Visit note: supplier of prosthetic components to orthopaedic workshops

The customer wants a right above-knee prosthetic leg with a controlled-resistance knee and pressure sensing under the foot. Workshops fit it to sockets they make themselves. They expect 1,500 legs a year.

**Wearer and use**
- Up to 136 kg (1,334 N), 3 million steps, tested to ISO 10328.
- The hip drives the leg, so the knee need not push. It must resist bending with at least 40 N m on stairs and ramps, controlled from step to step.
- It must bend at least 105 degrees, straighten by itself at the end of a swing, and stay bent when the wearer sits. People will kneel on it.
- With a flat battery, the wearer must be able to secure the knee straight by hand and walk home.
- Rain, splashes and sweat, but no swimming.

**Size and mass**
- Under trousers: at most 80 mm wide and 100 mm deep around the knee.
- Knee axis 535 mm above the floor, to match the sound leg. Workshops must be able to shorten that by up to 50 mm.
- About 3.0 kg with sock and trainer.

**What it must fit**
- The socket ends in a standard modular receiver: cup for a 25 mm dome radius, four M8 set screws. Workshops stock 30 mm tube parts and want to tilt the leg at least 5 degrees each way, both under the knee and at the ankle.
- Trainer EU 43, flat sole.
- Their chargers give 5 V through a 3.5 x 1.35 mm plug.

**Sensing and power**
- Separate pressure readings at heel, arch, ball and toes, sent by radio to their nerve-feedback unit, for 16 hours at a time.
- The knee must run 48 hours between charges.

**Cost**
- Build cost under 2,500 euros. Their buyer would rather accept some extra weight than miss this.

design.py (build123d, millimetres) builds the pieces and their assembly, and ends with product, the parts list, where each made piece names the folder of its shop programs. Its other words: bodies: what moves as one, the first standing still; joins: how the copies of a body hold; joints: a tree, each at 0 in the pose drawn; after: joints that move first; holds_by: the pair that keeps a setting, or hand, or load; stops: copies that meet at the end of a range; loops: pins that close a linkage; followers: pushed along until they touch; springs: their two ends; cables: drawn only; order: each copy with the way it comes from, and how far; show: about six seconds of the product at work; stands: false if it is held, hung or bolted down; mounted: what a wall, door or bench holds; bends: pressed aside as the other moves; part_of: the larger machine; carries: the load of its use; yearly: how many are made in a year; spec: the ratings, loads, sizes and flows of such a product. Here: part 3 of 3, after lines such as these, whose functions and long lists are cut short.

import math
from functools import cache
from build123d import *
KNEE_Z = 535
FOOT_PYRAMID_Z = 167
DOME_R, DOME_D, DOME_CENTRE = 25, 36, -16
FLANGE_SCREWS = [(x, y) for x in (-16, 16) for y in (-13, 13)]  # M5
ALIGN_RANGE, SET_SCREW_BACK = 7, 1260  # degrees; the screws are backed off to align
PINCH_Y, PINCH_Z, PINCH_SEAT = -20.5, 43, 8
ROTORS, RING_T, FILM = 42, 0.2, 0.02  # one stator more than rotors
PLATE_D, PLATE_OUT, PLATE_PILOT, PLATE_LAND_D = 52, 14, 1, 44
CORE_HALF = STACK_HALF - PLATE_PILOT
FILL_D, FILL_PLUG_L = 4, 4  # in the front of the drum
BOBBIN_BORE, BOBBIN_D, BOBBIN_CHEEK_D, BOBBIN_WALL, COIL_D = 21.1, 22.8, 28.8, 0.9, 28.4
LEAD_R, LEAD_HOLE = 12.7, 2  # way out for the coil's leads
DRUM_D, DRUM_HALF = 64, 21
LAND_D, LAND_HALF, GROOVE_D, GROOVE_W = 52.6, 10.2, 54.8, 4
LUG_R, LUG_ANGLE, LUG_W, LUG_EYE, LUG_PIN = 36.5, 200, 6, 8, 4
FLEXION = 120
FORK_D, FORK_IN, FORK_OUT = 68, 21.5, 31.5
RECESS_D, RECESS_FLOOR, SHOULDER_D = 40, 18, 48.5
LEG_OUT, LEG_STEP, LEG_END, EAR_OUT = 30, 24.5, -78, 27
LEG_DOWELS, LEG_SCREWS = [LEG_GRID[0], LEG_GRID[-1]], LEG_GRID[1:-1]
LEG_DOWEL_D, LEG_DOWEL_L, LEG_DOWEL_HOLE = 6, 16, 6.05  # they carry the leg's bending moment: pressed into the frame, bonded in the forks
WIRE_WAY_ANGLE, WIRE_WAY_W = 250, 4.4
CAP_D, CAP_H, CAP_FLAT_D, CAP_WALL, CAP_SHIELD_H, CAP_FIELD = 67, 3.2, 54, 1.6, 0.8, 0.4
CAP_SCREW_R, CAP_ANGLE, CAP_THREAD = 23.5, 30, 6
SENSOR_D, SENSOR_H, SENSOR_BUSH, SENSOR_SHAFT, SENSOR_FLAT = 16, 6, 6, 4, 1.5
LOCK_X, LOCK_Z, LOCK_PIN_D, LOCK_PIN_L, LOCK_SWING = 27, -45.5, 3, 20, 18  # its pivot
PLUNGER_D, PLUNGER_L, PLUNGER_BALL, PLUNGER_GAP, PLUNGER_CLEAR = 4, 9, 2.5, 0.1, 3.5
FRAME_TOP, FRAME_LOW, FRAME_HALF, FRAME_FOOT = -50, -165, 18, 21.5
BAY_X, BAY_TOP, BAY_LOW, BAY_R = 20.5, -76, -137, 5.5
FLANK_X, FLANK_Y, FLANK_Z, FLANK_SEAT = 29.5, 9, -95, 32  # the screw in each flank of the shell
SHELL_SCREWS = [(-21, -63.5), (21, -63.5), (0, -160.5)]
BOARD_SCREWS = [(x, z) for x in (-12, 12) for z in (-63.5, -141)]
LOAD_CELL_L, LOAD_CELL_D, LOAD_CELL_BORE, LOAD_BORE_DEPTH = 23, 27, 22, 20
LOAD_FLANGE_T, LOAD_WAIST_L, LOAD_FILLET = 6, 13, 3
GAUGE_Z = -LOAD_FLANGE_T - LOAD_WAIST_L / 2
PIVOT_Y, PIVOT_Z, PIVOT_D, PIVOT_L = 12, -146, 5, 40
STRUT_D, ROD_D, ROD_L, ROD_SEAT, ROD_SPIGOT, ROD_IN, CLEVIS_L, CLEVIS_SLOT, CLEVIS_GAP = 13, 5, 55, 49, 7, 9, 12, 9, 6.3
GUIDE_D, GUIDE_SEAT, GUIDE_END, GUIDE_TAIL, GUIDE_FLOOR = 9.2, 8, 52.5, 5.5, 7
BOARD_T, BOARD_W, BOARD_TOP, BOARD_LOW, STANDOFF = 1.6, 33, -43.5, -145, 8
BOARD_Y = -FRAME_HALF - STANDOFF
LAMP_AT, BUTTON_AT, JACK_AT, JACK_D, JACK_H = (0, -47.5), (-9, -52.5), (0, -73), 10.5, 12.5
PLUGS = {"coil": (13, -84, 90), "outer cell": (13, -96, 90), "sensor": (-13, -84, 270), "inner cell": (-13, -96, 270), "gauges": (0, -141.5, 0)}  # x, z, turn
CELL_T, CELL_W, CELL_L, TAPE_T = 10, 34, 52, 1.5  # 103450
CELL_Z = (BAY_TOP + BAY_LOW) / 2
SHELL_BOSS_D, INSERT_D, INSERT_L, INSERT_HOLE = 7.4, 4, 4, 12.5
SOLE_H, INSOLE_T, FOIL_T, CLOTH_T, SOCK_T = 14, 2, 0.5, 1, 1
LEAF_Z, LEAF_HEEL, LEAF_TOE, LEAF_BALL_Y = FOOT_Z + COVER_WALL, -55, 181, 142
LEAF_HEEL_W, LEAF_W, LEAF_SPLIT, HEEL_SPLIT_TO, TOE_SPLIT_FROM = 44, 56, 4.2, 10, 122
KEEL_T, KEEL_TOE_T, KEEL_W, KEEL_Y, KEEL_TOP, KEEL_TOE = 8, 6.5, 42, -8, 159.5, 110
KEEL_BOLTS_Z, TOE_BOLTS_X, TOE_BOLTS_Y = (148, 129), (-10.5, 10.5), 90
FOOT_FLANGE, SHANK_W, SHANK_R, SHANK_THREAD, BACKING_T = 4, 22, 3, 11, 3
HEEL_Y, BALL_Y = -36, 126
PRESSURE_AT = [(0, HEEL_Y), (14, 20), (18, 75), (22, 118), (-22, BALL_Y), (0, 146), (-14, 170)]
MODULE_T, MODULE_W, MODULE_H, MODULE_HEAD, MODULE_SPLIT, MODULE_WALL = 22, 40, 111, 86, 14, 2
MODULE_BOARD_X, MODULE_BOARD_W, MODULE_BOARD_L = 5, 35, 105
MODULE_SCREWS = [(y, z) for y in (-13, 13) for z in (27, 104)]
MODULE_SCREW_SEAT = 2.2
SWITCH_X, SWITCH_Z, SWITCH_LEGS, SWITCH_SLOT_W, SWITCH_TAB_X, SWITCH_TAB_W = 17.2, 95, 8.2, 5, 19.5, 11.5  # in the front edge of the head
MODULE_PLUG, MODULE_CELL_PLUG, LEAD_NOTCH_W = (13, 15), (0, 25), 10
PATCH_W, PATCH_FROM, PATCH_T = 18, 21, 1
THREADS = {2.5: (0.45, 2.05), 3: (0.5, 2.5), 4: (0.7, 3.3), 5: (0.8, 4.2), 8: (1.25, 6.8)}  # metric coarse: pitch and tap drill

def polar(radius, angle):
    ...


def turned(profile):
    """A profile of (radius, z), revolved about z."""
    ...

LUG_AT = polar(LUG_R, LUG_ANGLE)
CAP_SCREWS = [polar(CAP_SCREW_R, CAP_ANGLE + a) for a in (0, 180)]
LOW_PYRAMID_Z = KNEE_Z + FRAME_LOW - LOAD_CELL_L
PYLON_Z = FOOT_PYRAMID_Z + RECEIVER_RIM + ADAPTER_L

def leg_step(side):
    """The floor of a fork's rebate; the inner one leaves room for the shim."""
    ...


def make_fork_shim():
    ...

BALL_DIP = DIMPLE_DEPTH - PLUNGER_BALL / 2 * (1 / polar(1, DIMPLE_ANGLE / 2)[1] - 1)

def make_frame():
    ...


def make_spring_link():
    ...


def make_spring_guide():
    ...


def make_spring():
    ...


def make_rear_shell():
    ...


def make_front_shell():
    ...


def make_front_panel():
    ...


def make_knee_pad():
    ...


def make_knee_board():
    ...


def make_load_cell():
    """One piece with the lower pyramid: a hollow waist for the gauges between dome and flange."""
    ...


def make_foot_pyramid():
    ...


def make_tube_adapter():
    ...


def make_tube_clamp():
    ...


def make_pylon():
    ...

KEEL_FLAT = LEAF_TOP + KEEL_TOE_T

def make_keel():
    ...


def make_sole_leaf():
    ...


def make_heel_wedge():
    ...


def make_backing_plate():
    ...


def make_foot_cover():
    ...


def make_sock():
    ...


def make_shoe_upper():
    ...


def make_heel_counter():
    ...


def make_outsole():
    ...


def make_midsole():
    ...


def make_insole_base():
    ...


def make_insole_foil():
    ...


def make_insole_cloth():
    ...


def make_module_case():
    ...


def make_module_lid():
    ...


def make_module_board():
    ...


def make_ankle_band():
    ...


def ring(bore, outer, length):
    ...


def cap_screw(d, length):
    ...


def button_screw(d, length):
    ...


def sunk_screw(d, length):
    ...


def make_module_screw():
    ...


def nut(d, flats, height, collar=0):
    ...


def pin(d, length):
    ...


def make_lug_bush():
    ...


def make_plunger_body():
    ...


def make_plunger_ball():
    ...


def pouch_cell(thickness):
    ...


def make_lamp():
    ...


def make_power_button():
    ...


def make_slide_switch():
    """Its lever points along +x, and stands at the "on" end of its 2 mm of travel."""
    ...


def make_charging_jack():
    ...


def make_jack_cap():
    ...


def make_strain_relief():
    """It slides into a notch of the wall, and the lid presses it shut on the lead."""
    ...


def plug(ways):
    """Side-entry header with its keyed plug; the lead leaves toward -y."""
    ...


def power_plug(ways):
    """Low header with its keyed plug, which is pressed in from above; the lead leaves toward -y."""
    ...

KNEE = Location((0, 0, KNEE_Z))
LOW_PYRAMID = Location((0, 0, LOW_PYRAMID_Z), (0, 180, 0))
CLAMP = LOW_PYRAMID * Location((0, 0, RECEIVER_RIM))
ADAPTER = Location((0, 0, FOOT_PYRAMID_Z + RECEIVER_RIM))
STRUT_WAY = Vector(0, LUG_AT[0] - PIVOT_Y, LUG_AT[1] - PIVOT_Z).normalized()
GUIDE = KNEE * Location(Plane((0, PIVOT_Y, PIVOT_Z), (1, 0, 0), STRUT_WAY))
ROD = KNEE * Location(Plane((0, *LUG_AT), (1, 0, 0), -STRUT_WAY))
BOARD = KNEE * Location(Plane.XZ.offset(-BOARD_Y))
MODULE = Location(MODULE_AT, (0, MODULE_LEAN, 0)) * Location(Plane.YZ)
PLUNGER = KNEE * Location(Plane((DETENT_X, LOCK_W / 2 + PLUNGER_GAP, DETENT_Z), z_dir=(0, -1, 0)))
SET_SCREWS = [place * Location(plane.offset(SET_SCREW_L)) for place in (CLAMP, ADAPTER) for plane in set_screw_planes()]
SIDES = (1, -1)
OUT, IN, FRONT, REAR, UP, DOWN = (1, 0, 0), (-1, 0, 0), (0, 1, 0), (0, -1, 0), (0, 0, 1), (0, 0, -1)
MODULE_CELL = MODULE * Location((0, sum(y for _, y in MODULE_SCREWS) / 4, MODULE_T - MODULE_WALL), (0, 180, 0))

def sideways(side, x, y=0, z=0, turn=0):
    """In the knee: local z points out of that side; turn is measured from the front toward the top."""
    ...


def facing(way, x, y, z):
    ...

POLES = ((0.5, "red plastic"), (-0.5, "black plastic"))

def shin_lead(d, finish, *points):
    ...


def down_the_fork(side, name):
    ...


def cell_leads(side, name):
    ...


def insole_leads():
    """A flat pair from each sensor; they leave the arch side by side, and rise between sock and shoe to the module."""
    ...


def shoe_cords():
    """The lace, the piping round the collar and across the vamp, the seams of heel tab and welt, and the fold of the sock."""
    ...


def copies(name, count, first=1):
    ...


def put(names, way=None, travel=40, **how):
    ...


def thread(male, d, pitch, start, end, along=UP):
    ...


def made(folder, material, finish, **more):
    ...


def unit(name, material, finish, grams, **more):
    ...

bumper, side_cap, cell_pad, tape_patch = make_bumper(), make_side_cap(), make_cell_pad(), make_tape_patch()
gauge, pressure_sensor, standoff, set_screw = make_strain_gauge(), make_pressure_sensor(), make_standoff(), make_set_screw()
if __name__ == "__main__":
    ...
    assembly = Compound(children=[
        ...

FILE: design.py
        KNEE * facing(FRONT, LOCK_X, -LOCK_PIN_L / 2, LOCK_Z) * pin(LOCK_PIN_D, LOCK_PIN_L),  # Lock pin-1
        PLUNGER * make_plunger_body(),  # Ball plunger body-1
        PLUNGER * make_plunger_ball(),  # Ball plunger ball-1
        *[sideways(s, FORK_OUT, turn=CAP_ANGLE + 90 - 90 * s) * side_cap for s in SIDES],  # Side cap
        *[sideways(s, FORK_OUT + CAP_H, *at) * sunk_screw(2.5, 8) for s in SIDES for at in CAP_SCREWS],  # Cap screw
        KNEE * make_frame(),  # Frame-1
        sideways(1, -leg_step(-1)) * make_fork_shim(),  # Fork shim-1
        *[sideways(s, LEG_OUT, *at) * sunk_screw(4, 14) for s in SIDES for at in LEG_SCREWS],  # Fork screw
        *[sideways(s, LEG_OUT - LEG_DOWEL_L, *at) * pin(LEG_DOWEL_D, LEG_DOWEL_L) for s in SIDES for at in LEG_DOWELS],  # Fork dowel
        ROD * make_spring_link(),  # Spring link-1
        ROD * Location((0, 0, ROD_SEAT + ROD_SPIGOT - ROD_IN)) * pin(ROD_D, ROD_L),  # Strut rod-1
        GUIDE * make_spring_guide(),  # Spring guide-1
        GUIDE * Location((0, 0, GUIDE_SEAT)) * make_spring(),  # Assist spring-1
        sideways(1, 0, *LUG_AT) * make_lug_bush(),  # Lug bush-1
        sideways(1, -6, *LUG_AT) * pin(LUG_PIN, 12),  # Lug pin-1
        sideways(1, -PIVOT_L / 2, PIVOT_Y, PIVOT_Z) * pin(PIVOT_D, PIVOT_L),  # Pivot pin-1
        LOW_PYRAMID * make_load_cell(),  # Load cell-1
        *[KNEE * Location((0, 0, FRAME_LOW + GAUGE_Z), a) * gauge for a in range(0, 360, 90)],  # Strain gauge
        *[KNEE * facing(DOWN, *at, FRAME_LOW - LOAD_FLANGE_T) * cap_screw(5, 16) for at in FLANGE_SCREWS],  # Load cell screw
        *[sideways(-s, -BAY_X, 0, CELL_Z) * cell_pad for s in SIDES],  # Cell pad
        *[sideways(-s, TAPE_T - BAY_X, 0, CELL_Z) * pouch_cell(CELL_T) for s in SIDES],  # Knee cell
        *[KNEE * facing(REAR, x, -FRAME_HALF, z) * standoff for x, z in BOARD_SCREWS],  # Standoff
        BOARD * make_knee_board(),  # Knee board-1
        *[BOARD * Location((*at, BOARD_T)) * button_screw(3, 6) for at in BOARD_SCREWS],  # Board screw
        BOARD * Location((*LAMP_AT, BOARD_T)) * make_lamp(),  # Status lamp-1
        BOARD * Location((*BUTTON_AT, BOARD_T)) * make_power_button(),  # Power button-1
        BOARD * Location((*JACK_AT, BOARD_T)) * make_charging_jack(),  # Charging jack-1
        BOARD * Location((*JACK_AT, BOARD_T + JACK_H)) * make_jack_cap(),  # Jack cap-1
        BOARD * Location((*PLUGS["coil"][:2], BOARD_T), PLUGS["coil"][2]) * power_plug(2),  # Coil connector-1
        *[BOARD * Location((*PLUGS[n][:2], BOARD_T), PLUGS[n][2]) * power_plug(4) for n in ("outer cell", "inner cell")],  # Cell connector
        BOARD * Location((*PLUGS["sensor"][:2], BOARD_T), PLUGS["sensor"][2]) * plug(3),  # Sensor connector-1
        BOARD * Location((*PLUGS["gauges"][:2], BOARD_T), PLUGS["gauges"][2]) * plug(6),  # Gauge connector-1
        KNEE * make_rear_shell(),  # Rear shell-1
        *[KNEE * facing(FRONT, x, -FRAME_HALF, z) * turned([(1.5, 0), (INSERT_D / 2, 0), (INSERT_D / 2, -INSERT_L), (1.5, -INSERT_L)]) for x, z in SHELL_SCREWS],  # Insert
        *[KNEE * facing(FRONT, x, FRAME_HALF, z) * cap_screw(3, 40) for x, z in SHELL_SCREWS],  # Shell screw
        KNEE * make_front_shell(),  # Front shell-1
        *[sideways(s, FLANK_SEAT, FLANK_Y, FLANK_Z) * button_screw(3, 10) for s in SIDES],  # Flank screw
        KNEE * make_front_panel(),  # Front panel-1
        KNEE * make_knee_pad(),  # Knee pad-1
        CLAMP * make_tube_clamp(),  # Tube clamp-1
        CLAMP * facing((1, 0, 0), PINCH_SEAT, PINCH_Y, PINCH_Z) * cap_screw(5, 16),  # Pinch bolt-1
        Location((0, 0, PYLON_Z)) * make_pylon(),  # Pylon-1
        ADAPTER * make_tube_adapter(),  # Tube adapter-1
        *[place * set_screw for place in SET_SCREWS],  # Set screw
        Location((0, 0, FOOT_PYRAMID_Z)) * make_foot_pyramid(),  # Foot pyramid-1
        Location() * make_keel(),  # Keel-1
        Location((0, KEEL_Y - KEEL_T, sum(KEEL_BOLTS_Z) / 2), (90, 0, 0)) * make_backing_plate(),  # Backing plate-1
        *[facing(REAR, 0, KEEL_Y - KEEL_T - BACKING_T, z) * button_screw(8, 20) for z in KEEL_BOLTS_Z],  # Keel bolt
        Location() * make_sole_leaf(),  # Sole plate-1
        Location() * make_heel_wedge(),  # Heel wedge-1
        *[facing(DOWN, x, TOE_BOLTS_Y, LEAF_Z) * sunk_screw(6, 25) for x in TOE_BOLTS_X],  # Toe bolt
        *[Location((x, TOE_BOLTS_Y, KEEL_FLAT)) * ring(6.4, 12, 1.6) for x in TOE_BOLTS_X],  # Toe washer
        *[Location((x, TOE_BOLTS_Y, KEEL_FLAT + 1.6)) * nut(6, 10, 5.2, 1.8) for x in TOE_BOLTS_X],  # Toe nut
        Location() * make_foot_cover(),  # Foot cover-1
        Location() * make_sock(),  # Sock-1
        Location((0, 0, SOLE_H)) * make_insole_base(),  # Insole base-1
        Location((0, 0, SOLE_H + INSOLE_T)) * make_insole_foil(),  # Insole foil-1
        *[Location((*at, SOLE_H + INSOLE_T)) * pressure_sensor for at in PRESSURE_AT],  # Pressure sensor
        Location((0, 0, SOLE_H + INSOLE_T + FOIL_T)) * make_insole_cloth(),  # Insole cloth-1
        Location() * make_outsole(),  # Shoe outsole-1
        Location() * make_midsole(),  # Shoe midsole-1
        Location() * make_shoe_upper(),  # Shoe upper-1
        Location() * make_heel_counter(),  # Shoe heel counter-1
        MODULE * make_module_case(),  # Module case-1
        MODULE * make_module_lid(),  # Module lid-1
        MODULE * Location((0, 0, MODULE_BOARD_X)) * make_module_board(),  # Module board-1
        MODULE * Location((*MODULE_PLUG, MODULE_BOARD_X + BOARD_T), 90) * plug(8),  # Insole connector-1
        MODULE * Location((*MODULE_CELL_PLUG, MODULE_BOARD_X + BOARD_T), 180) * plug(2),  # Module cell connector-1
        MODULE * Location((SWITCH_X, SWITCH_Z, MODULE_BOARD_X + BOARD_T)) * make_slide_switch(),  # Module switch-1
        MODULE * Location(((MODULE_W - MODULE_WALL) / 2, MODULE_PLUG[1], MODULE_BOARD_X + BOARD_T)) * make_strain_relief(),  # Strain relief-1
        MODULE_CELL * cell_pad,  # Cell pad-3
        MODULE_CELL * Location((0, 0, TAPE_T)) * pouch_cell(5),  # Module cell-1
        *[MODULE * facing(DOWN, *at, MODULE_SCREW_SEAT) * make_module_screw() for at in MODULE_SCREWS],  # Module screw
        *[MODULE * Location(Plane((s * MODULE_W / 2, (PATCH_FROM + MODULE_HEAD - 1) / 2, MODULE_SPLIT), UP, (s, 0, 0))) * tape_patch for s in SIDES],  # Tape patch
        Location() * make_ankle_band(),  # Ankle band-1
    ])

ALLOY, TITANIUM = "aluminium 7075-T6", "titanium grade 2"
ADAPTER_STEEL, ADAPTER_HRC = "stainless steel 420", 34  # as strong as the Ti-6Al-4V of the lighter adapters
SOFT_IRON = "mild steel S235"
SHELL_BLACK, MODULE_GREEN, CARBON = "#26272d plastic", "#7cf04a plastic", "#1b1c1f plastic"
BLACK_ANODISED, POLISHED = "#202126 anodised aluminium", "#d6d6d2 polished stainless steel"
BEARING = "thin section ball bearing 61809-2RS C3, 45 x 58 x 7, radial, 6.1 kN"
ANGLE_SENSOR = "absolute rotary position sensor 16 mm, 10k, 3.3 V, M6 bush, 4 mm D shaft"
BALL_PLUNGER = "ball plunger M4 x 9, slot, steel, 4 to 9 N"
FOOT_SPRING = "carbon-epoxy prosthetic foot spring, keel and split sole plate, size 27 right, for a wearer of 136 kg, ISO 10328"
TRAINER = "trainer, right, EU 43"
WEARER = 1334  # newtons, 136 kg
ON_KNEE_BOARD = ["Status lamp-1", "Power button-1", "Charging jack-1", "Coil connector-1", *copies("Cell connector", 2), "Sensor connector-1", "Gauge connector-1"]
ON_MODULE_BOARD = ["Insole connector-1", "Module cell connector-1", "Module switch-1"]

product = {
    "name": "Above-knee prosthetic leg with magnetorheological knee and sensing insole",
    "yearly": 1500,
    "pieces": {
        "Housing": made("housing", ALLOY, BLACK_ANODISED, threads=[thread(False, FILL_D, THREADS[FILL_D][0], DRUM_D / 2, GROOVE_D / 2, FRONT)]),
        "Knee pyramid": made("knee_pyramid", ADAPTER_STEEL, "stainless steel"),
        "Stator": made("stator", "spring steel", "steel"),
        "Rotor": made("rotor", "spring steel", "steel"),
        "Inner spline": made("inner_spline", TITANIUM, "titanium"),
        "Core": made("core", SOFT_IRON, "steel"),
        "Side plate": made("side_plate", SOFT_IRON, "steel"),
        "Bobbin": made("bobbin", "PA6-GF30", "black plastic"),
        "Outer fork": made("outer_fork", ALLOY, "aluminium"),
        "Inner fork": made("inner_fork", ALLOY, "aluminium"),
        "Fork shim": made("fork_shim", "stainless steel 304", "stainless steel"),
        "Bumper": made("bumper", "TPU", "#c9c9c6 plastic"),
        "Sensor plate": made("sensor_plate", "stainless steel 304", "stainless steel"),
        "Sensor arm": made("sensor_arm", "stainless steel 304", "stainless steel"),
        "Lock rocker": made("lock_rocker", ADAPTER_STEEL, "blackened steel"),
        "Side cap": made("side_cap", "PC-ABS", "#3a3d4a plastic"),
        "Frame": made("frame", ALLOY, BLACK_ANODISED),
        "Spring link": made("spring_link", ALLOY, BLACK_ANODISED),
        "Spring guide": made("spring_guide", "phosphor bronze", "bronze"),
        "Assist spring": made("assist_spring", "spring steel", "zinc steel"),
        "Load cell": made("load_cell", ADAPTER_STEEL, "stainless steel"),
        "Cell pad": made("cell_pad", "foam", "grey foam"),
        "Knee board": made("knee_board", "FR4", "green"),
        "Rear shell": made("rear_shell", "PC-ABS", SHELL_BLACK),
        "Front shell": made("front_shell", "PC-ABS", SHELL_BLACK),
        "Front panel": made("front_panel", "rubber EPDM", "black rubber"),
        "Knee pad": made("knee_pad", "rubber EPDM", "dark grey rubber"),
        "Tube clamp": made("tube_clamp", ADAPTER_STEEL, POLISHED),
        "Pylon": made("pylon", ALLOY, "#12a066 anodised aluminium"),
        "Tube adapter": made("tube_adapter", ADAPTER_STEEL, POLISHED),
        "Foot pyramid": made("foot_pyramid", ADAPTER_STEEL, "stainless steel"),
        "Backing plate": made("backing_plate", ADAPTER_STEEL, "stainless steel"),  # all metal that touches the carbon is stainless
        "Heel wedge": made("heel_wedge", "rubber NR", "black rubber"),
        "Foot cover": made("foot_cover", "TPU", "#d9b296 plastic"),
        "Insole base": made("insole_base", "foam", "red foam"),
        "Insole foil": made("insole_foil", "PET", "white plastic"),
        "Insole cloth": made("insole_cloth", "felt", "black fabric"),
        "Module case": made("module_case", "ABS", MODULE_GREEN),
        "Module lid": made("module_lid", "ABS", MODULE_GREEN),
        "Module board": made("module_board", "FR4", "green"),
        "Coil": unit("enamelled copper wire 0.355 mm, 300 turns, 4.3 ohm, 1.4 A, pulsed from 7.4 V", "copper wire", "copper", 22),
        "Lead grommet": unit("silicone sleeve grommet 1.3 x 2, 10 long", "silicone", "white rubber", 0.02),
        "Seal": unit("spring-energised PTFE rotary lip seal 52 x 55 x 2.4", "PTFE", "dark grey plastic", 1.3),
        "Face seal": {"bought": "ORING 38x1", "material": "rubber FKM"},
        "Filling plug": {"bought": "ISO4026 M4x4", "finish": "blackened steel"},
        "Bearing outer ring": unit(BEARING, "bearing steel", "ground steel", 24),
        "Bearing inner ring": unit(BEARING, "bearing steel", "ground steel", 16),
        "Lug bush": unit("dry-running polymer plain bush 4 x 5.5 x 6, bore E10 when pressed in, 35 MPa", "acetal (POM) with solid lubricant", "dark grey plastic", 0.1),
        "Angle sensor": unit(ANGLE_SENSOR, "PBT", "black plastic", 3, threads=[thread(True, SENSOR_BUSH, 0.75, 0, 3.2)]),
        "Angle sensor shaft": unit(ANGLE_SENSOR, "stainless steel", "stainless steel", 0.5, threads=[thread(False, 2, 0.4, 4.5, 0.6)]),
        "Sensor nut": unit("panel nut M6 x 0.75, 8 across flats", "brass", "nickel", 0.4, threads=[thread(False, SENSOR_BUSH, 0.75, 0, 2)]),
        "Ball plunger body": unit(BALL_PLUNGER, "mild steel", "blackened steel", 0.67, threads=[thread(True, PLUNGER_D, THREADS[PLUNGER_D][0], -PLUNGER_L, 0)]),
        "Ball plunger ball": unit(BALL_PLUNGER, "hardened steel", "hardened steel", 0.064),
        "Strain gauge": unit("encapsulated foil strain gauge with sealed leads, half bridge, 1 kohm, 6 x 5", "polyimide", "#c98a2c plastic", 0.02),
        "Knee cell": unit("lithium pouch cell 103450, 3.7 V, 2 Ah, 10 x 34 x 52, with protection board and thermistor", "cell in aluminium foil", "aluminium", 35),
        "Module cell": unit("lithium pouch cell 503450, 3.7 V, 1 Ah, 5 x 34 x 52, with protection board and thermistor", "cell in aluminium foil", "aluminium", 18),
        "Status lamp": unit("green LED 3 mm on a 3 mm spacer, 2 mA", "epoxy", "#5dff6a plastic", 0.15),
        "Power button": unit("sealed push switch with long plunger, board mount, 12 V 50 mA", "PA6", "grey plastic", 0.3),
        "Module switch": unit("slide switch, SPDT, side lever, board mount, 12 V 0.1 A", "PA6 and steel", "black plastic", 0.4),
        "Charging jack": unit("DC barrel socket 3.5 x 1.35, upright, board mount, 12 V 1 A", "brass and PA6", "dark grey plastic", 2),
        "Jack cap": unit("silicone dust cap for a DC barrel socket 3.5 x 1.35", "silicone", "black rubber", 0.1),
        "Coil connector": unit("Molex Pico-EZmate header and keyed plug, 2 ways, 3 A", "PA6", "black plastic", 0.05),
        "Cell connector": unit("Molex Pico-EZmate header and keyed plug, 4 ways, 2.5 A", "PA6", "black plastic", 0.1),
        "Module cell connector": unit("JST SH header and plug, 2 ways, side entry, 1 A", "PA6", "white plastic", 0.1),
        "Sensor connector": unit("JST SH header and plug, 3 ways, side entry, 1 A", "PA6", "white plastic", 0.1),
        "Gauge connector": unit("JST SH header and plug, 6 ways, side entry, 1 A", "PA6", "white plastic", 0.2),
        "Insole connector": unit("JST SH header and plug, 8 ways, side entry, 1 A", "PA6", "white plastic", 0.2),
        "Strain relief": unit("slide-in rubber grommet for a flat lead, notch 10 x 7.4, wall 2", "rubber", "black rubber", 0.4),
        "Pressure sensor": unit("force-sensing resistor, round, 15 mm", "PET", "dark grey plastic", 0.15),
        "Standoff": unit("brass board pillar M3, 8 high, with stud", "brass", "brass", 1.8,
                         threads=[thread(True, 3, 0.5, 0, -6), thread(False, 3, 0.5, STANDOFF, STANDOFF - 6)]),
        "Keel": unit(FOOT_SPRING, "carbon fibre epoxy", CARBON, 97),
        "Sole plate": unit(FOOT_SPRING, "carbon fibre epoxy", CARBON, 89),
        "Tape patch": unit("adhesive cloth tape 18 mm", "fabric", "#9a9fa8 fabric", 0.5),
        "Ankle band": unit("adhesive cloth band 24 mm", "fabric", "#c9cbd3 fabric", 5),
        "Sock": unit("knitted sock, EU 43", "fabric", "#26272b fabric", 22),
        "Shoe outsole": unit(TRAINER, "rubber", "#55565a rubber", 65),
        "Shoe midsole": unit(TRAINER, "foam", "#ece8df rubber", 95),
        "Shoe upper": unit(TRAINER, "fabric", "#4a484b fabric", 130),
        "Shoe heel counter": unit(TRAINER, "leather", "#7b756b leather", 7),
        **{name: {"bought": size} for name, size in {
            "Brake screw": "ISO4762 M3x14", "Brake dowel": "ISO2338 3x12", "Fork dowel": "ISO2338 6x16", "Pyramid screw": "ISO7380 M5x12",
            "Lock pin": "ISO2338 3x20", "Drive pin": "ISO2338 2.5x16", "Lug pin": "ISO2338 4x12", "Pivot pin": "ISO2338 5x40", "Strut rod": "ISO2338 5x55",
            "Sensor screw": "ISO7380 M2.5x5", "Arm screw": "ISO4762 M2x3", "Arm washer": "ISO7089 M2", "Fork screw": "ISO10642 M4x14", "Load cell screw": "ISO4762 M5x16",
            "Board screw": "ISO7380 M3x6", "Insert": "INSERT M3x4", "Shell screw": "ISO4762 M3x40", "Module screw": "TAPPING 2.2x9.5"}.items()},
        **{name: {"bought": size, "finish": "stainless steel"} for name, size in {
            "Keel bolt": "ISO7380 M8x20", "Toe bolt": "ISO10642 M6x25", "Toe washer": "ISO7089 M6", "Toe nut": "ISO7040 M6"}.items()},
        "Cap screw": {"bought": "ISO10642 M2.5x8", "finish": "blackened steel"},
        "Flank screw": {"bought": "ISO7380 M3x10", "finish": "blackened steel"},
        "Pinch bolt": {"bought": "ISO4762 M5x16", "finish": "zinc steel"},  # class 12.9 in zinc flake, for the system's 10 N m
        "Set screw": {"bought": "ISO4026 M8x14", "finish": "zinc steel"},  # hardened, class 45H
    },
    "bodies": {
        "thigh": ["Housing-1", "Knee pyramid-1", *copies("Pyramid screw", 4), *copies("Stator", ROTORS + 1), *copies("Seal", 2), *copies("Bearing outer ring", 2),
                  "Lug bush-1", "Drive pin-1", "Sensor arm-1", "Angle sensor shaft-1", "Arm washer-1", "Arm screw-1", "Filling plug-1"],
        "shin": ["Outer fork-1", "Inner fork-1", "Frame-1", "Inner spline-1", "Core-1", "Bobbin-1", "Coil-1", "Lead grommet-1", *copies("Rotor", ROTORS), *copies("Side plate", 2),
                 *copies("Face seal", 2), *copies("Bearing inner ring", 2), *copies("Brake dowel", 6), *copies("Brake screw", 6), *copies("Bumper", 2), "Sensor plate-1",
                 "Angle sensor-1", "Sensor nut-1", *copies("Sensor screw", 2), "Lock pin-1", "Ball plunger body-1", *copies("Side cap", 2), *copies("Cap screw", 4),
                 *copies("Fork screw", 8), *copies("Fork dowel", 4), "Pivot pin-1", "Load cell-1", *copies("Strain gauge", 4), *copies("Load cell screw", 4),
                 "Fork shim-1", *copies("Cell pad", 2), *copies("Knee cell", 2), *copies("Standoff", 4), "Knee board-1",
                 *copies("Board screw", 4), *ON_KNEE_BOARD, "Jack cap-1", "Rear shell-1",
                 *copies("Insert", 3), *copies("Shell screw", 3), "Front shell-1", *copies("Flank screw", 2), "Front panel-1", "Knee pad-1"],
        "spring guide": ["Spring guide-1", "Assist spring-1"],
        "spring link": ["Spring link-1", "Lug pin-1", "Strut rod-1"],
        "lock": ["Lock rocker-1"],
        "detent": ["Ball plunger ball-1"],
        "pylon": ["Tube clamp-1", "Pinch bolt-1", "Pylon-1", "Tube adapter-1"],
        **{name.lower(): [name] for name in copies("Set screw", 8)},
        "foot": ["Foot pyramid-1", "Keel-1", "Backing plate-1", *copies("Keel bolt", 2), "Sole plate-1", "Heel wedge-1", *copies("Toe bolt", 2),
                 *copies("Toe washer", 2), *copies("Toe nut", 2), "Foot cover-1", "Sock-1", "Insole base-1", "Insole foil-1", *copies("Pressure sensor", 7),
                 "Insole cloth-1", "Shoe outsole-1", "Shoe midsole-1", "Shoe upper-1", "Shoe heel counter-1", "Module case-1", "Module lid-1", "Module board-1",
                 *ON_MODULE_BOARD, "Strain relief-1", "Cell pad-3", "Module cell-1", *copies("Module screw", 4), *copies("Tape patch", 2), "Ankle band-1"],
    },
    "joins": [
        *[[name, "Housing-1", "press"] for name in (*copies("Seal", 2), "Lug bush-1", "Drive pin-1")],
        *[[name, "Housing-1", "glue"] for name in copies("Bearing outer ring", 2)],
        *[[name, f"Side plate-{k // 3 + 1}", "press"] for k, name in enumerate(copies("Brake dowel", 6))],
        *[[name, "Frame-1", "press"] for name in copies("Fork dowel", 4)],
        *[[name, "Outer fork-1" if k < 2 else "Inner fork-1", "glue"] for k, name in enumerate(copies("Fork dowel", 4))],
        ["Lock pin-1", "Outer fork-1", "press"], ["Jack cap-1", "Charging jack-1", "press"],
        ["Bearing inner ring-1", "Outer fork-1", "press"], ["Bearing inner ring-2", "Inner fork-1", "press"],
        ["Bumper-1", "Outer fork-1", "glue"], ["Bumper-2", "Inner fork-1", "glue"], ["Lead grommet-1", "Side plate-1", "glue"],
        # These threads are bonded or sealed. All other screws in metal and the plunger take a thread lock that a key undoes
        ["Filling plug-1", "Housing-1", "glue"], ["Arm screw-1", "Angle sensor shaft-1", "glue"],
        ["Coil-1", "Bobbin-1", "linked"], ["Lug pin-1", "Spring link-1", "press"], ["Strut rod-1", "Spring link-1", "press"], ["Pivot pin-1", "Frame-1", "press"],
        *[[name, "Load cell-1", "glue"] for name in copies("Strain gauge", 4)],
        *[[f"Cell pad-{k}", name, "glue"] for k in (1, 2) for name in ("Frame-1", f"Knee cell-{k}")],  # each cell's pad is foam tape that peels off
        *[[name, "Knee board-1", "solder"] for name in ON_KNEE_BOARD],
        *[[name, "Rear shell-1", "press"] for name in copies("Insert", 3)],  # knurled, and melted in
        ["Front panel-1", "Front shell-1", "glue"], ["Knee pad-1", "Front shell-1", "glue"],
        ["Tube clamp-1", "Pylon-1", "clamp"], ["Heel wedge-1", "Sole plate-1", "glue"],
        ["Tube adapter-1", "Pylon-1", "press"],  # wet with retaining compound, which seals the seat and keeps it from fretting
        *[[name, "Insole base-1", "glue"] for name in ("Insole foil-1", *copies("Pressure sensor", 7))], ["Insole cloth-1", "Insole foil-1", "glue"],
        ["Insole base-1", "Shoe midsole-1", "rests"],
        *[[name, "Module board-1", "solder"] for name in ON_MODULE_BOARD],
        ["Cell pad-3", "Module lid-1", "glue"], ["Cell pad-3", "Module cell-1", "glue"],
        *[[name, "Module case-1", "glue"] for name in copies("Tape patch", 2)],
        ["Ankle band-1", "Sock-1", "tie"], *[["Ankle band-1", name, "glue"] for name in copies("Tape patch", 2)],
    ],
    # The knee has no motor: the wearer's hip swings it, and the brake resists at 1:1. The spring gives 1.0 N m when straight, 1.3 at 30 degrees and 0.6 at 60,
    # against about 0.3 of seal and bearing friction; from 75 degrees it is over centre, for sitting. With 1.4 A in the coil (420 ampere-turns, 6 V), 84 films
    # of magnetorheological fluid between radii of 21.8 and 26 reach about 0.8 T and 42 kPa, and hold 53 N m; the core then carries 1.46 T.
    "joints": [
        {"name": "knee", "type": "hinge", "on": "thigh", "moves": "shin", "at": KNEE.position, "axis": IN, "range": [0, FLEXION],
         "holds_by": "load"},  # the wearer moves it, and the brake or the lock holds it
        {"name": "strut pivot", "type": "hinge", "on": "shin", "moves": "spring guide", "at": GUIDE.position, "axis": OUT},
        {"name": "strut", "type": "slide", "on": "spring guide", "moves": "spring link", "at": GUIDE.position, "axis": STRUT_WAY, "range": [-31.5, 0.5]},
        {"name": "lock", "type": "hinge", "on": "shin", "moves": "lock", "at": [LOCK_X, 0, KNEE_Z + LOCK_Z], "axis": REAR, "range": [0, LOCK_SWING],
         "holds_by": ["Ball plunger ball-1", "Lock rocker-1"]},
        {"name": "detent", "type": "slide", "on": "shin", "moves": "detent", "at": PLUNGER.position, "axis": FRONT, "range": [0, PLUNGER_GAP + BALL_DIP]},
        # A pyramid only tilts and leans: its screws square it as they close, and the foot is turned out at the tube clamp
        *[{"name": name, "type": "ball", "on": on, "moves": moves, "at": [0, 0, z], "axis": UP, "range": dict.fromkeys(("tilt", "lean", "turn"), [-ALIGN_RANGE, ALIGN_RANGE]),
           "holds_by": [f"Set screw-{first}", pyramid], "after": dict.fromkeys(copies("set screw", 4, first), SET_SCREW_BACK)}
          for name, on, moves, z, first, pyramid in (("shin alignment", "shin", "pylon", LOW_PYRAMID_Z - DOME_CENTRE, 1, "Load cell-1"),
                                                     ("ankle alignment", "pylon", "foot", FOOT_PYRAMID_Z + DOME_CENTRE, 5, "Foot pyramid-1"))],
        *[{"name": name.lower(), "type": "screw", "on": "pylon", "moves": name.lower(), "at": place.position, "axis": place.z_axis.direction, "pitch": 1.25,
           "range": [0, SET_SCREW_BACK]} for name, place in zip(copies("Set screw", 8), SET_SCREWS)],  # they also run in after a tilted flank, or right out
    ],
    "loops": [{"between": ["spring link", "thigh"], "at": ROD.position, "axis": OUT}],
    "followers": [{"joint": "detent", "between": ["Ball plunger ball-1", "Lock rocker-1"], "toward": -1}],
    "stops": [{"joint": "knee", "at": 0, "between": ["Housing-1", "Bumper-1"]}, {"joint": "knee", "at": FLEXION, "between": ["Housing-1", "Bumper-1"]},
              {"joint": "lock", "at": 0, "between": ["Lock rocker-1", "Outer fork-1"]}, {"joint": "lock", "at": LOCK_SWING, "between": ["Lock rocker-1", "Housing-1"]}],
    "springs": [{"copy": "Assist spring-1", "from": ["spring guide", GUIDE.position + STRUT_WAY * GUIDE_SEAT], "to": ["spring link", ROD.position - STRUT_WAY * ROD_SEAT]}],
    "bends": [["Sock-1", name] for name in ("Tube adapter-1", *copies("Set screw", 4, 5))],

    # Knee rails: 7.4 V, 1.5 A from two protected cells in series, through a 2 A resettable fuse; 3.3 V, 25 mA from the regulator; 5 V, 0.7 A at the jack.
    #   A latching transistor switch, worked by the power button, lies ahead of the regulator: off, the cells give about 20 microamperes.
    #   The charger on the board bears 20 V at its inlet, balances the cells, and stops by their thermistors, whose pairs run with each cell's leads.
    #   Brake coil, 1.4 A: H-bridge with current sensing, lead down the outer fork. Angle sensor: converter input, lead down the inner fork.
    #   Four strain gauges: two bridge amplifiers, lead up behind the frame. Inertial sensor, radio, beeper, lamp and power button are on the board.
    #   There is no stop button: the power button and the watchdog switch the H-bridge off, and the knee swings freely. No lead crosses the knee.
    # Module rails: 3.7 V, 40 mA from one protected cell, through the slide switch; 3.3 V from the regulator; 5 V USB for charging.
    #   Seven pressure sensors: a buffer and a converter input each, flat lead up inside the shoe.
    # The cores of the coil's, the angle sensor's and the gauges' leads each run in one sheath; the trainer's lace, piping and seams and the sock's fold stand here too
    "cables": [
        shin_lead(1.2, "black plastic", (CORE_HALF - BOBBIN_WALL, 0, -LEAD_R - 0.6), *[(x, 0, -LEAD_R) for x in (10, PLATE_OUT, RECESS_FLOOR + 1)],
                  (25, -2.5, -14.5), *down_the_fork(1, "coil")),
        shin_lead(1.2, "grey plastic", (-23, *polar(SENSOR_D / 2, WIRE_WAY_ANGLE)), (-25.5, *polar(14, WIRE_WAY_ANGLE)), *down_the_fork(-1, "sensor")),
        *cell_leads(1, "outer cell"), *cell_leads(-1, "inner cell"),
        shin_lead(1.2, "grey plastic", (0, -LOAD_CELL_D / 2 - 0.3, FRAME_LOW + GAUGE_Z), (-2, -21, -174), (-6, -25.5, -169), (-7, -26.5, -161), (-3, -28.3, -153),
                  (0, BOARD_Y - BOARD_T - 1.5, BOARD_LOW)),
        *[shin_lead(0.5, "red plastic", *[(*polar(LOAD_CELL_D / 2 + 0.6, a + step), FRAME_LOW + GAUGE_Z) for step in range(5, 90, 20)]) for a in (270, 0, 180)],
        *[{"d": 0.8, "finish": finish, "through": [["foot", (MODULE * Location((lane, y, z))).position] for y, z in ((38.5, 16), (35, 14), (32.5, 10), (28.5, 8.1))]}
          for lane, finish in POLES],
        *insole_leads(), *shoe_cords(),
    ],
    "order": [
        put("Housing-1"), put("Lug bush-1", OUT), put("Knee pyramid-1", UP), put(copies("Pyramid screw", 4), UP), put("Drive pin-1", IN),
        {"group": "coil", "steps": [put("Bobbin-1"), put("Coil-1", in_place="wound")]},
        {"group": "core", "steps": [put("Side plate-2"), put([*copies("Brake dowel", 3, 4), "Face seal-2"], OUT), put("Core-1", OUT), put("@coil", OUT), put("Inner spline-1", OUT)]},
        put("@core", IN, 60),
        *[put(f"{'Rotor' if k % 2 else 'Stator'}-{k // 2 + 1}", OUT) for k in range(2 * ROTORS + 1)],
        {"group": "closing plate", "steps": [put("Side plate-1"), put([*copies("Brake dowel", 3), "Lead grommet-1"], OUT), put("Face seal-1", IN)]}, put("@closing plate", OUT),
        put("Seal-1", OUT), put("Seal-2", IN),
        {"group": "spring link", "steps": [put("Spring link-1"), put("Strut rod-1", -STRUT_WAY)]},
        put("@spring link", (0, *polar(1, LUG_ANGLE))), put("Lug pin-1", OUT),
        {"group": "outer fork", "steps": [put("Outer fork-1"), put("Bumper-1", IN), put(["Bearing outer ring-1", "Bearing inner ring-1"], IN)]},
        {"group": "inner fork", "steps": [put("Inner fork-1"), put("Bumper-2", OUT), put(["Bearing outer ring-2", "Bearing inner ring-2"], OUT)]},
        put("@outer fork", OUT), put(copies("Brake screw", 3), OUT), put("Assist spring-1", -STRUT_WAY, 80), put("Spring guide-1", -STRUT_WAY, 80),
        {"group": "frame", "steps": [put("Frame-1"), put(copies("Fork dowel", 2, 3), IN), put(copies("Cell pad", 2), FRONT), put(copies("Knee cell", 2), FRONT)]},
        put("@frame", DOWN, 120), put(copies("Fork dowel", 2), OUT), put(copies("Fork screw", 4), OUT), put("Pivot pin-1", OUT, 60),
        put("Fork shim-1", IN), put("@inner fork", IN), put(copies("Brake screw", 3, 4), IN), put(copies("Fork screw", 4, 5), IN),
        put("Filling plug-1", FRONT),  # after the brake is filled under vacuum; its fluid is no piece
        {"group": "angle sensor", "steps": [put("Sensor plate-1"), put(["Angle sensor-1", "Angle sensor shaft-1"], OUT), put("Sensor nut-1", IN)]},
        put("@angle sensor", IN), put(copies("Sensor screw", 2), IN), put("Sensor arm-1", IN), put("Arm washer-1", IN), put("Arm screw-1", IN),
        put("Lock rocker-1", OUT), put("Lock pin-1", FRONT), put(["Ball plunger body-1", "Ball plunger ball-1"], FRONT),
        {"group": "load cell", "steps": [put("Load cell-1"), *[put(name, way) for name, way in zip(copies("Strain gauge", 4), (OUT, FRONT, IN, REAR))]]},
        put("@load cell", DOWN), put(copies("Load cell screw", 4), DOWN), put(copies("Standoff", 4), REAR),
        {"group": "knee board", "steps": [put("Knee board-1"), put(ON_KNEE_BOARD, REAR)]},
        put("@knee board", REAR), put(copies("Board screw", 4), REAR),
        {"group": "rear shell", "steps": [put("Rear shell-1"), put(copies("Insert", 3), FRONT)]}, put("@rear shell", REAR, 60), put(copies("Shell screw", 3), FRONT, 60),
        {"group": "front shell", "steps": [put("Front shell-1"), put(["Front panel-1", "Knee pad-1"], FRONT)]}, put("@front shell", FRONT, 60), put("Jack cap-1", REAR),
        put(["Flank screw-1", "Side cap-1"], OUT), put(["Flank screw-2", "Side cap-2"], IN), put(copies("Cap screw", 2), OUT), put(copies("Cap screw", 2, 3), IN),
        {"group": "pylon", "steps": [put("Tube adapter-1"), put("Pylon-1", UP, 60), put("Tube clamp-1", UP, 60), put("Pinch bolt-1", IN)]},
        put("@pylon", DOWN), *[put(f"Set screw-{k + 1}", SET_SCREWS[k].z_axis.direction, 15) for k in range(4)],
        {"group": "foot", "steps": [put(["Sole plate-1", "Keel-1"]), put(copies("Toe bolt", 2), DOWN), put(copies("Toe washer", 2), UP), put(copies("Toe nut", 2), UP),
                                    put("Heel wedge-1", REAR, 80), put("Foot pyramid-1", FRONT), put("Backing plate-1", REAR), put(copies("Keel bolt", 2), REAR)]},
        put("@foot", DOWN), *[put(f"Set screw-{k + 1}", SET_SCREWS[k].z_axis.direction, 15) for k in range(4, 8)],
        put("Foot cover-1", in_place="opened"), put("Sock-1", in_place="opened"),  # both are stretched over the foot
        {"group": "insole", "steps": [put("Insole base-1"), put("Insole foil-1", UP), put(copies("Pressure sensor", 7), UP), put("Insole cloth-1", UP)]},
        put("@insole", DOWN), put(["Shoe outsole-1", "Shoe midsole-1", "Shoe upper-1", "Shoe heel counter-1"], in_place="tied"),  # pulled on and laced
        {"group": "module board", "steps": [put("Module board-1"), put(ON_MODULE_BOARD, MODULE.z_axis.direction)]},
        {"group": "module lid", "steps": [put("Module lid-1"), *[put(name, -MODULE.z_axis.direction) for name in ("Cell pad-3", "Module cell-1")]]},
        {"group": "module", "steps": [put("Module case-1"), *[put(name, MODULE.z_axis.direction) for name in ("@module board", "Strain relief-1", "@module lid")],
                                      put(copies("Module screw", 4), -MODULE.z_axis.direction), put("Tape patch-1", FRONT), put("Tape patch-2", REAR)]},
        put("@module", OUT), put("Ankle band-1", in_place="wound"),
    ],
    "show": [{"light": True, "seconds": 0.4}, {"move": {"knee": 60}, "seconds": 0.8}, {"move": {"knee": 0}, "seconds": 0.7},
             {"move": {"knee": FLEXION}, "seconds": 1.6}, {"move": {"knee": 0}, "seconds": 1.5},
             {"move": {"lock": LOCK_SWING}, "seconds": 0.5}, {"move": {"lock": 0}, "seconds": 0.5}],
    "stands": False,
    "mounted": ["Knee pyramid-1"],
    "part_of": "wearer's thigh socket",
    "carries": [{"on": ["Sole plate-1"], "newtons": WEARER, "way": UP}],
    "spec": {"grams": 3020, "volts": 7.4, "run_hours": 48,
             "loads": [{"on": "Sole plate-1", "newtons": WEARER, "way": UP, "at": [LEAF_SPLIT, y, LEAF_Z]} for y in (HEEL_Y, BALL_Y)]},
}
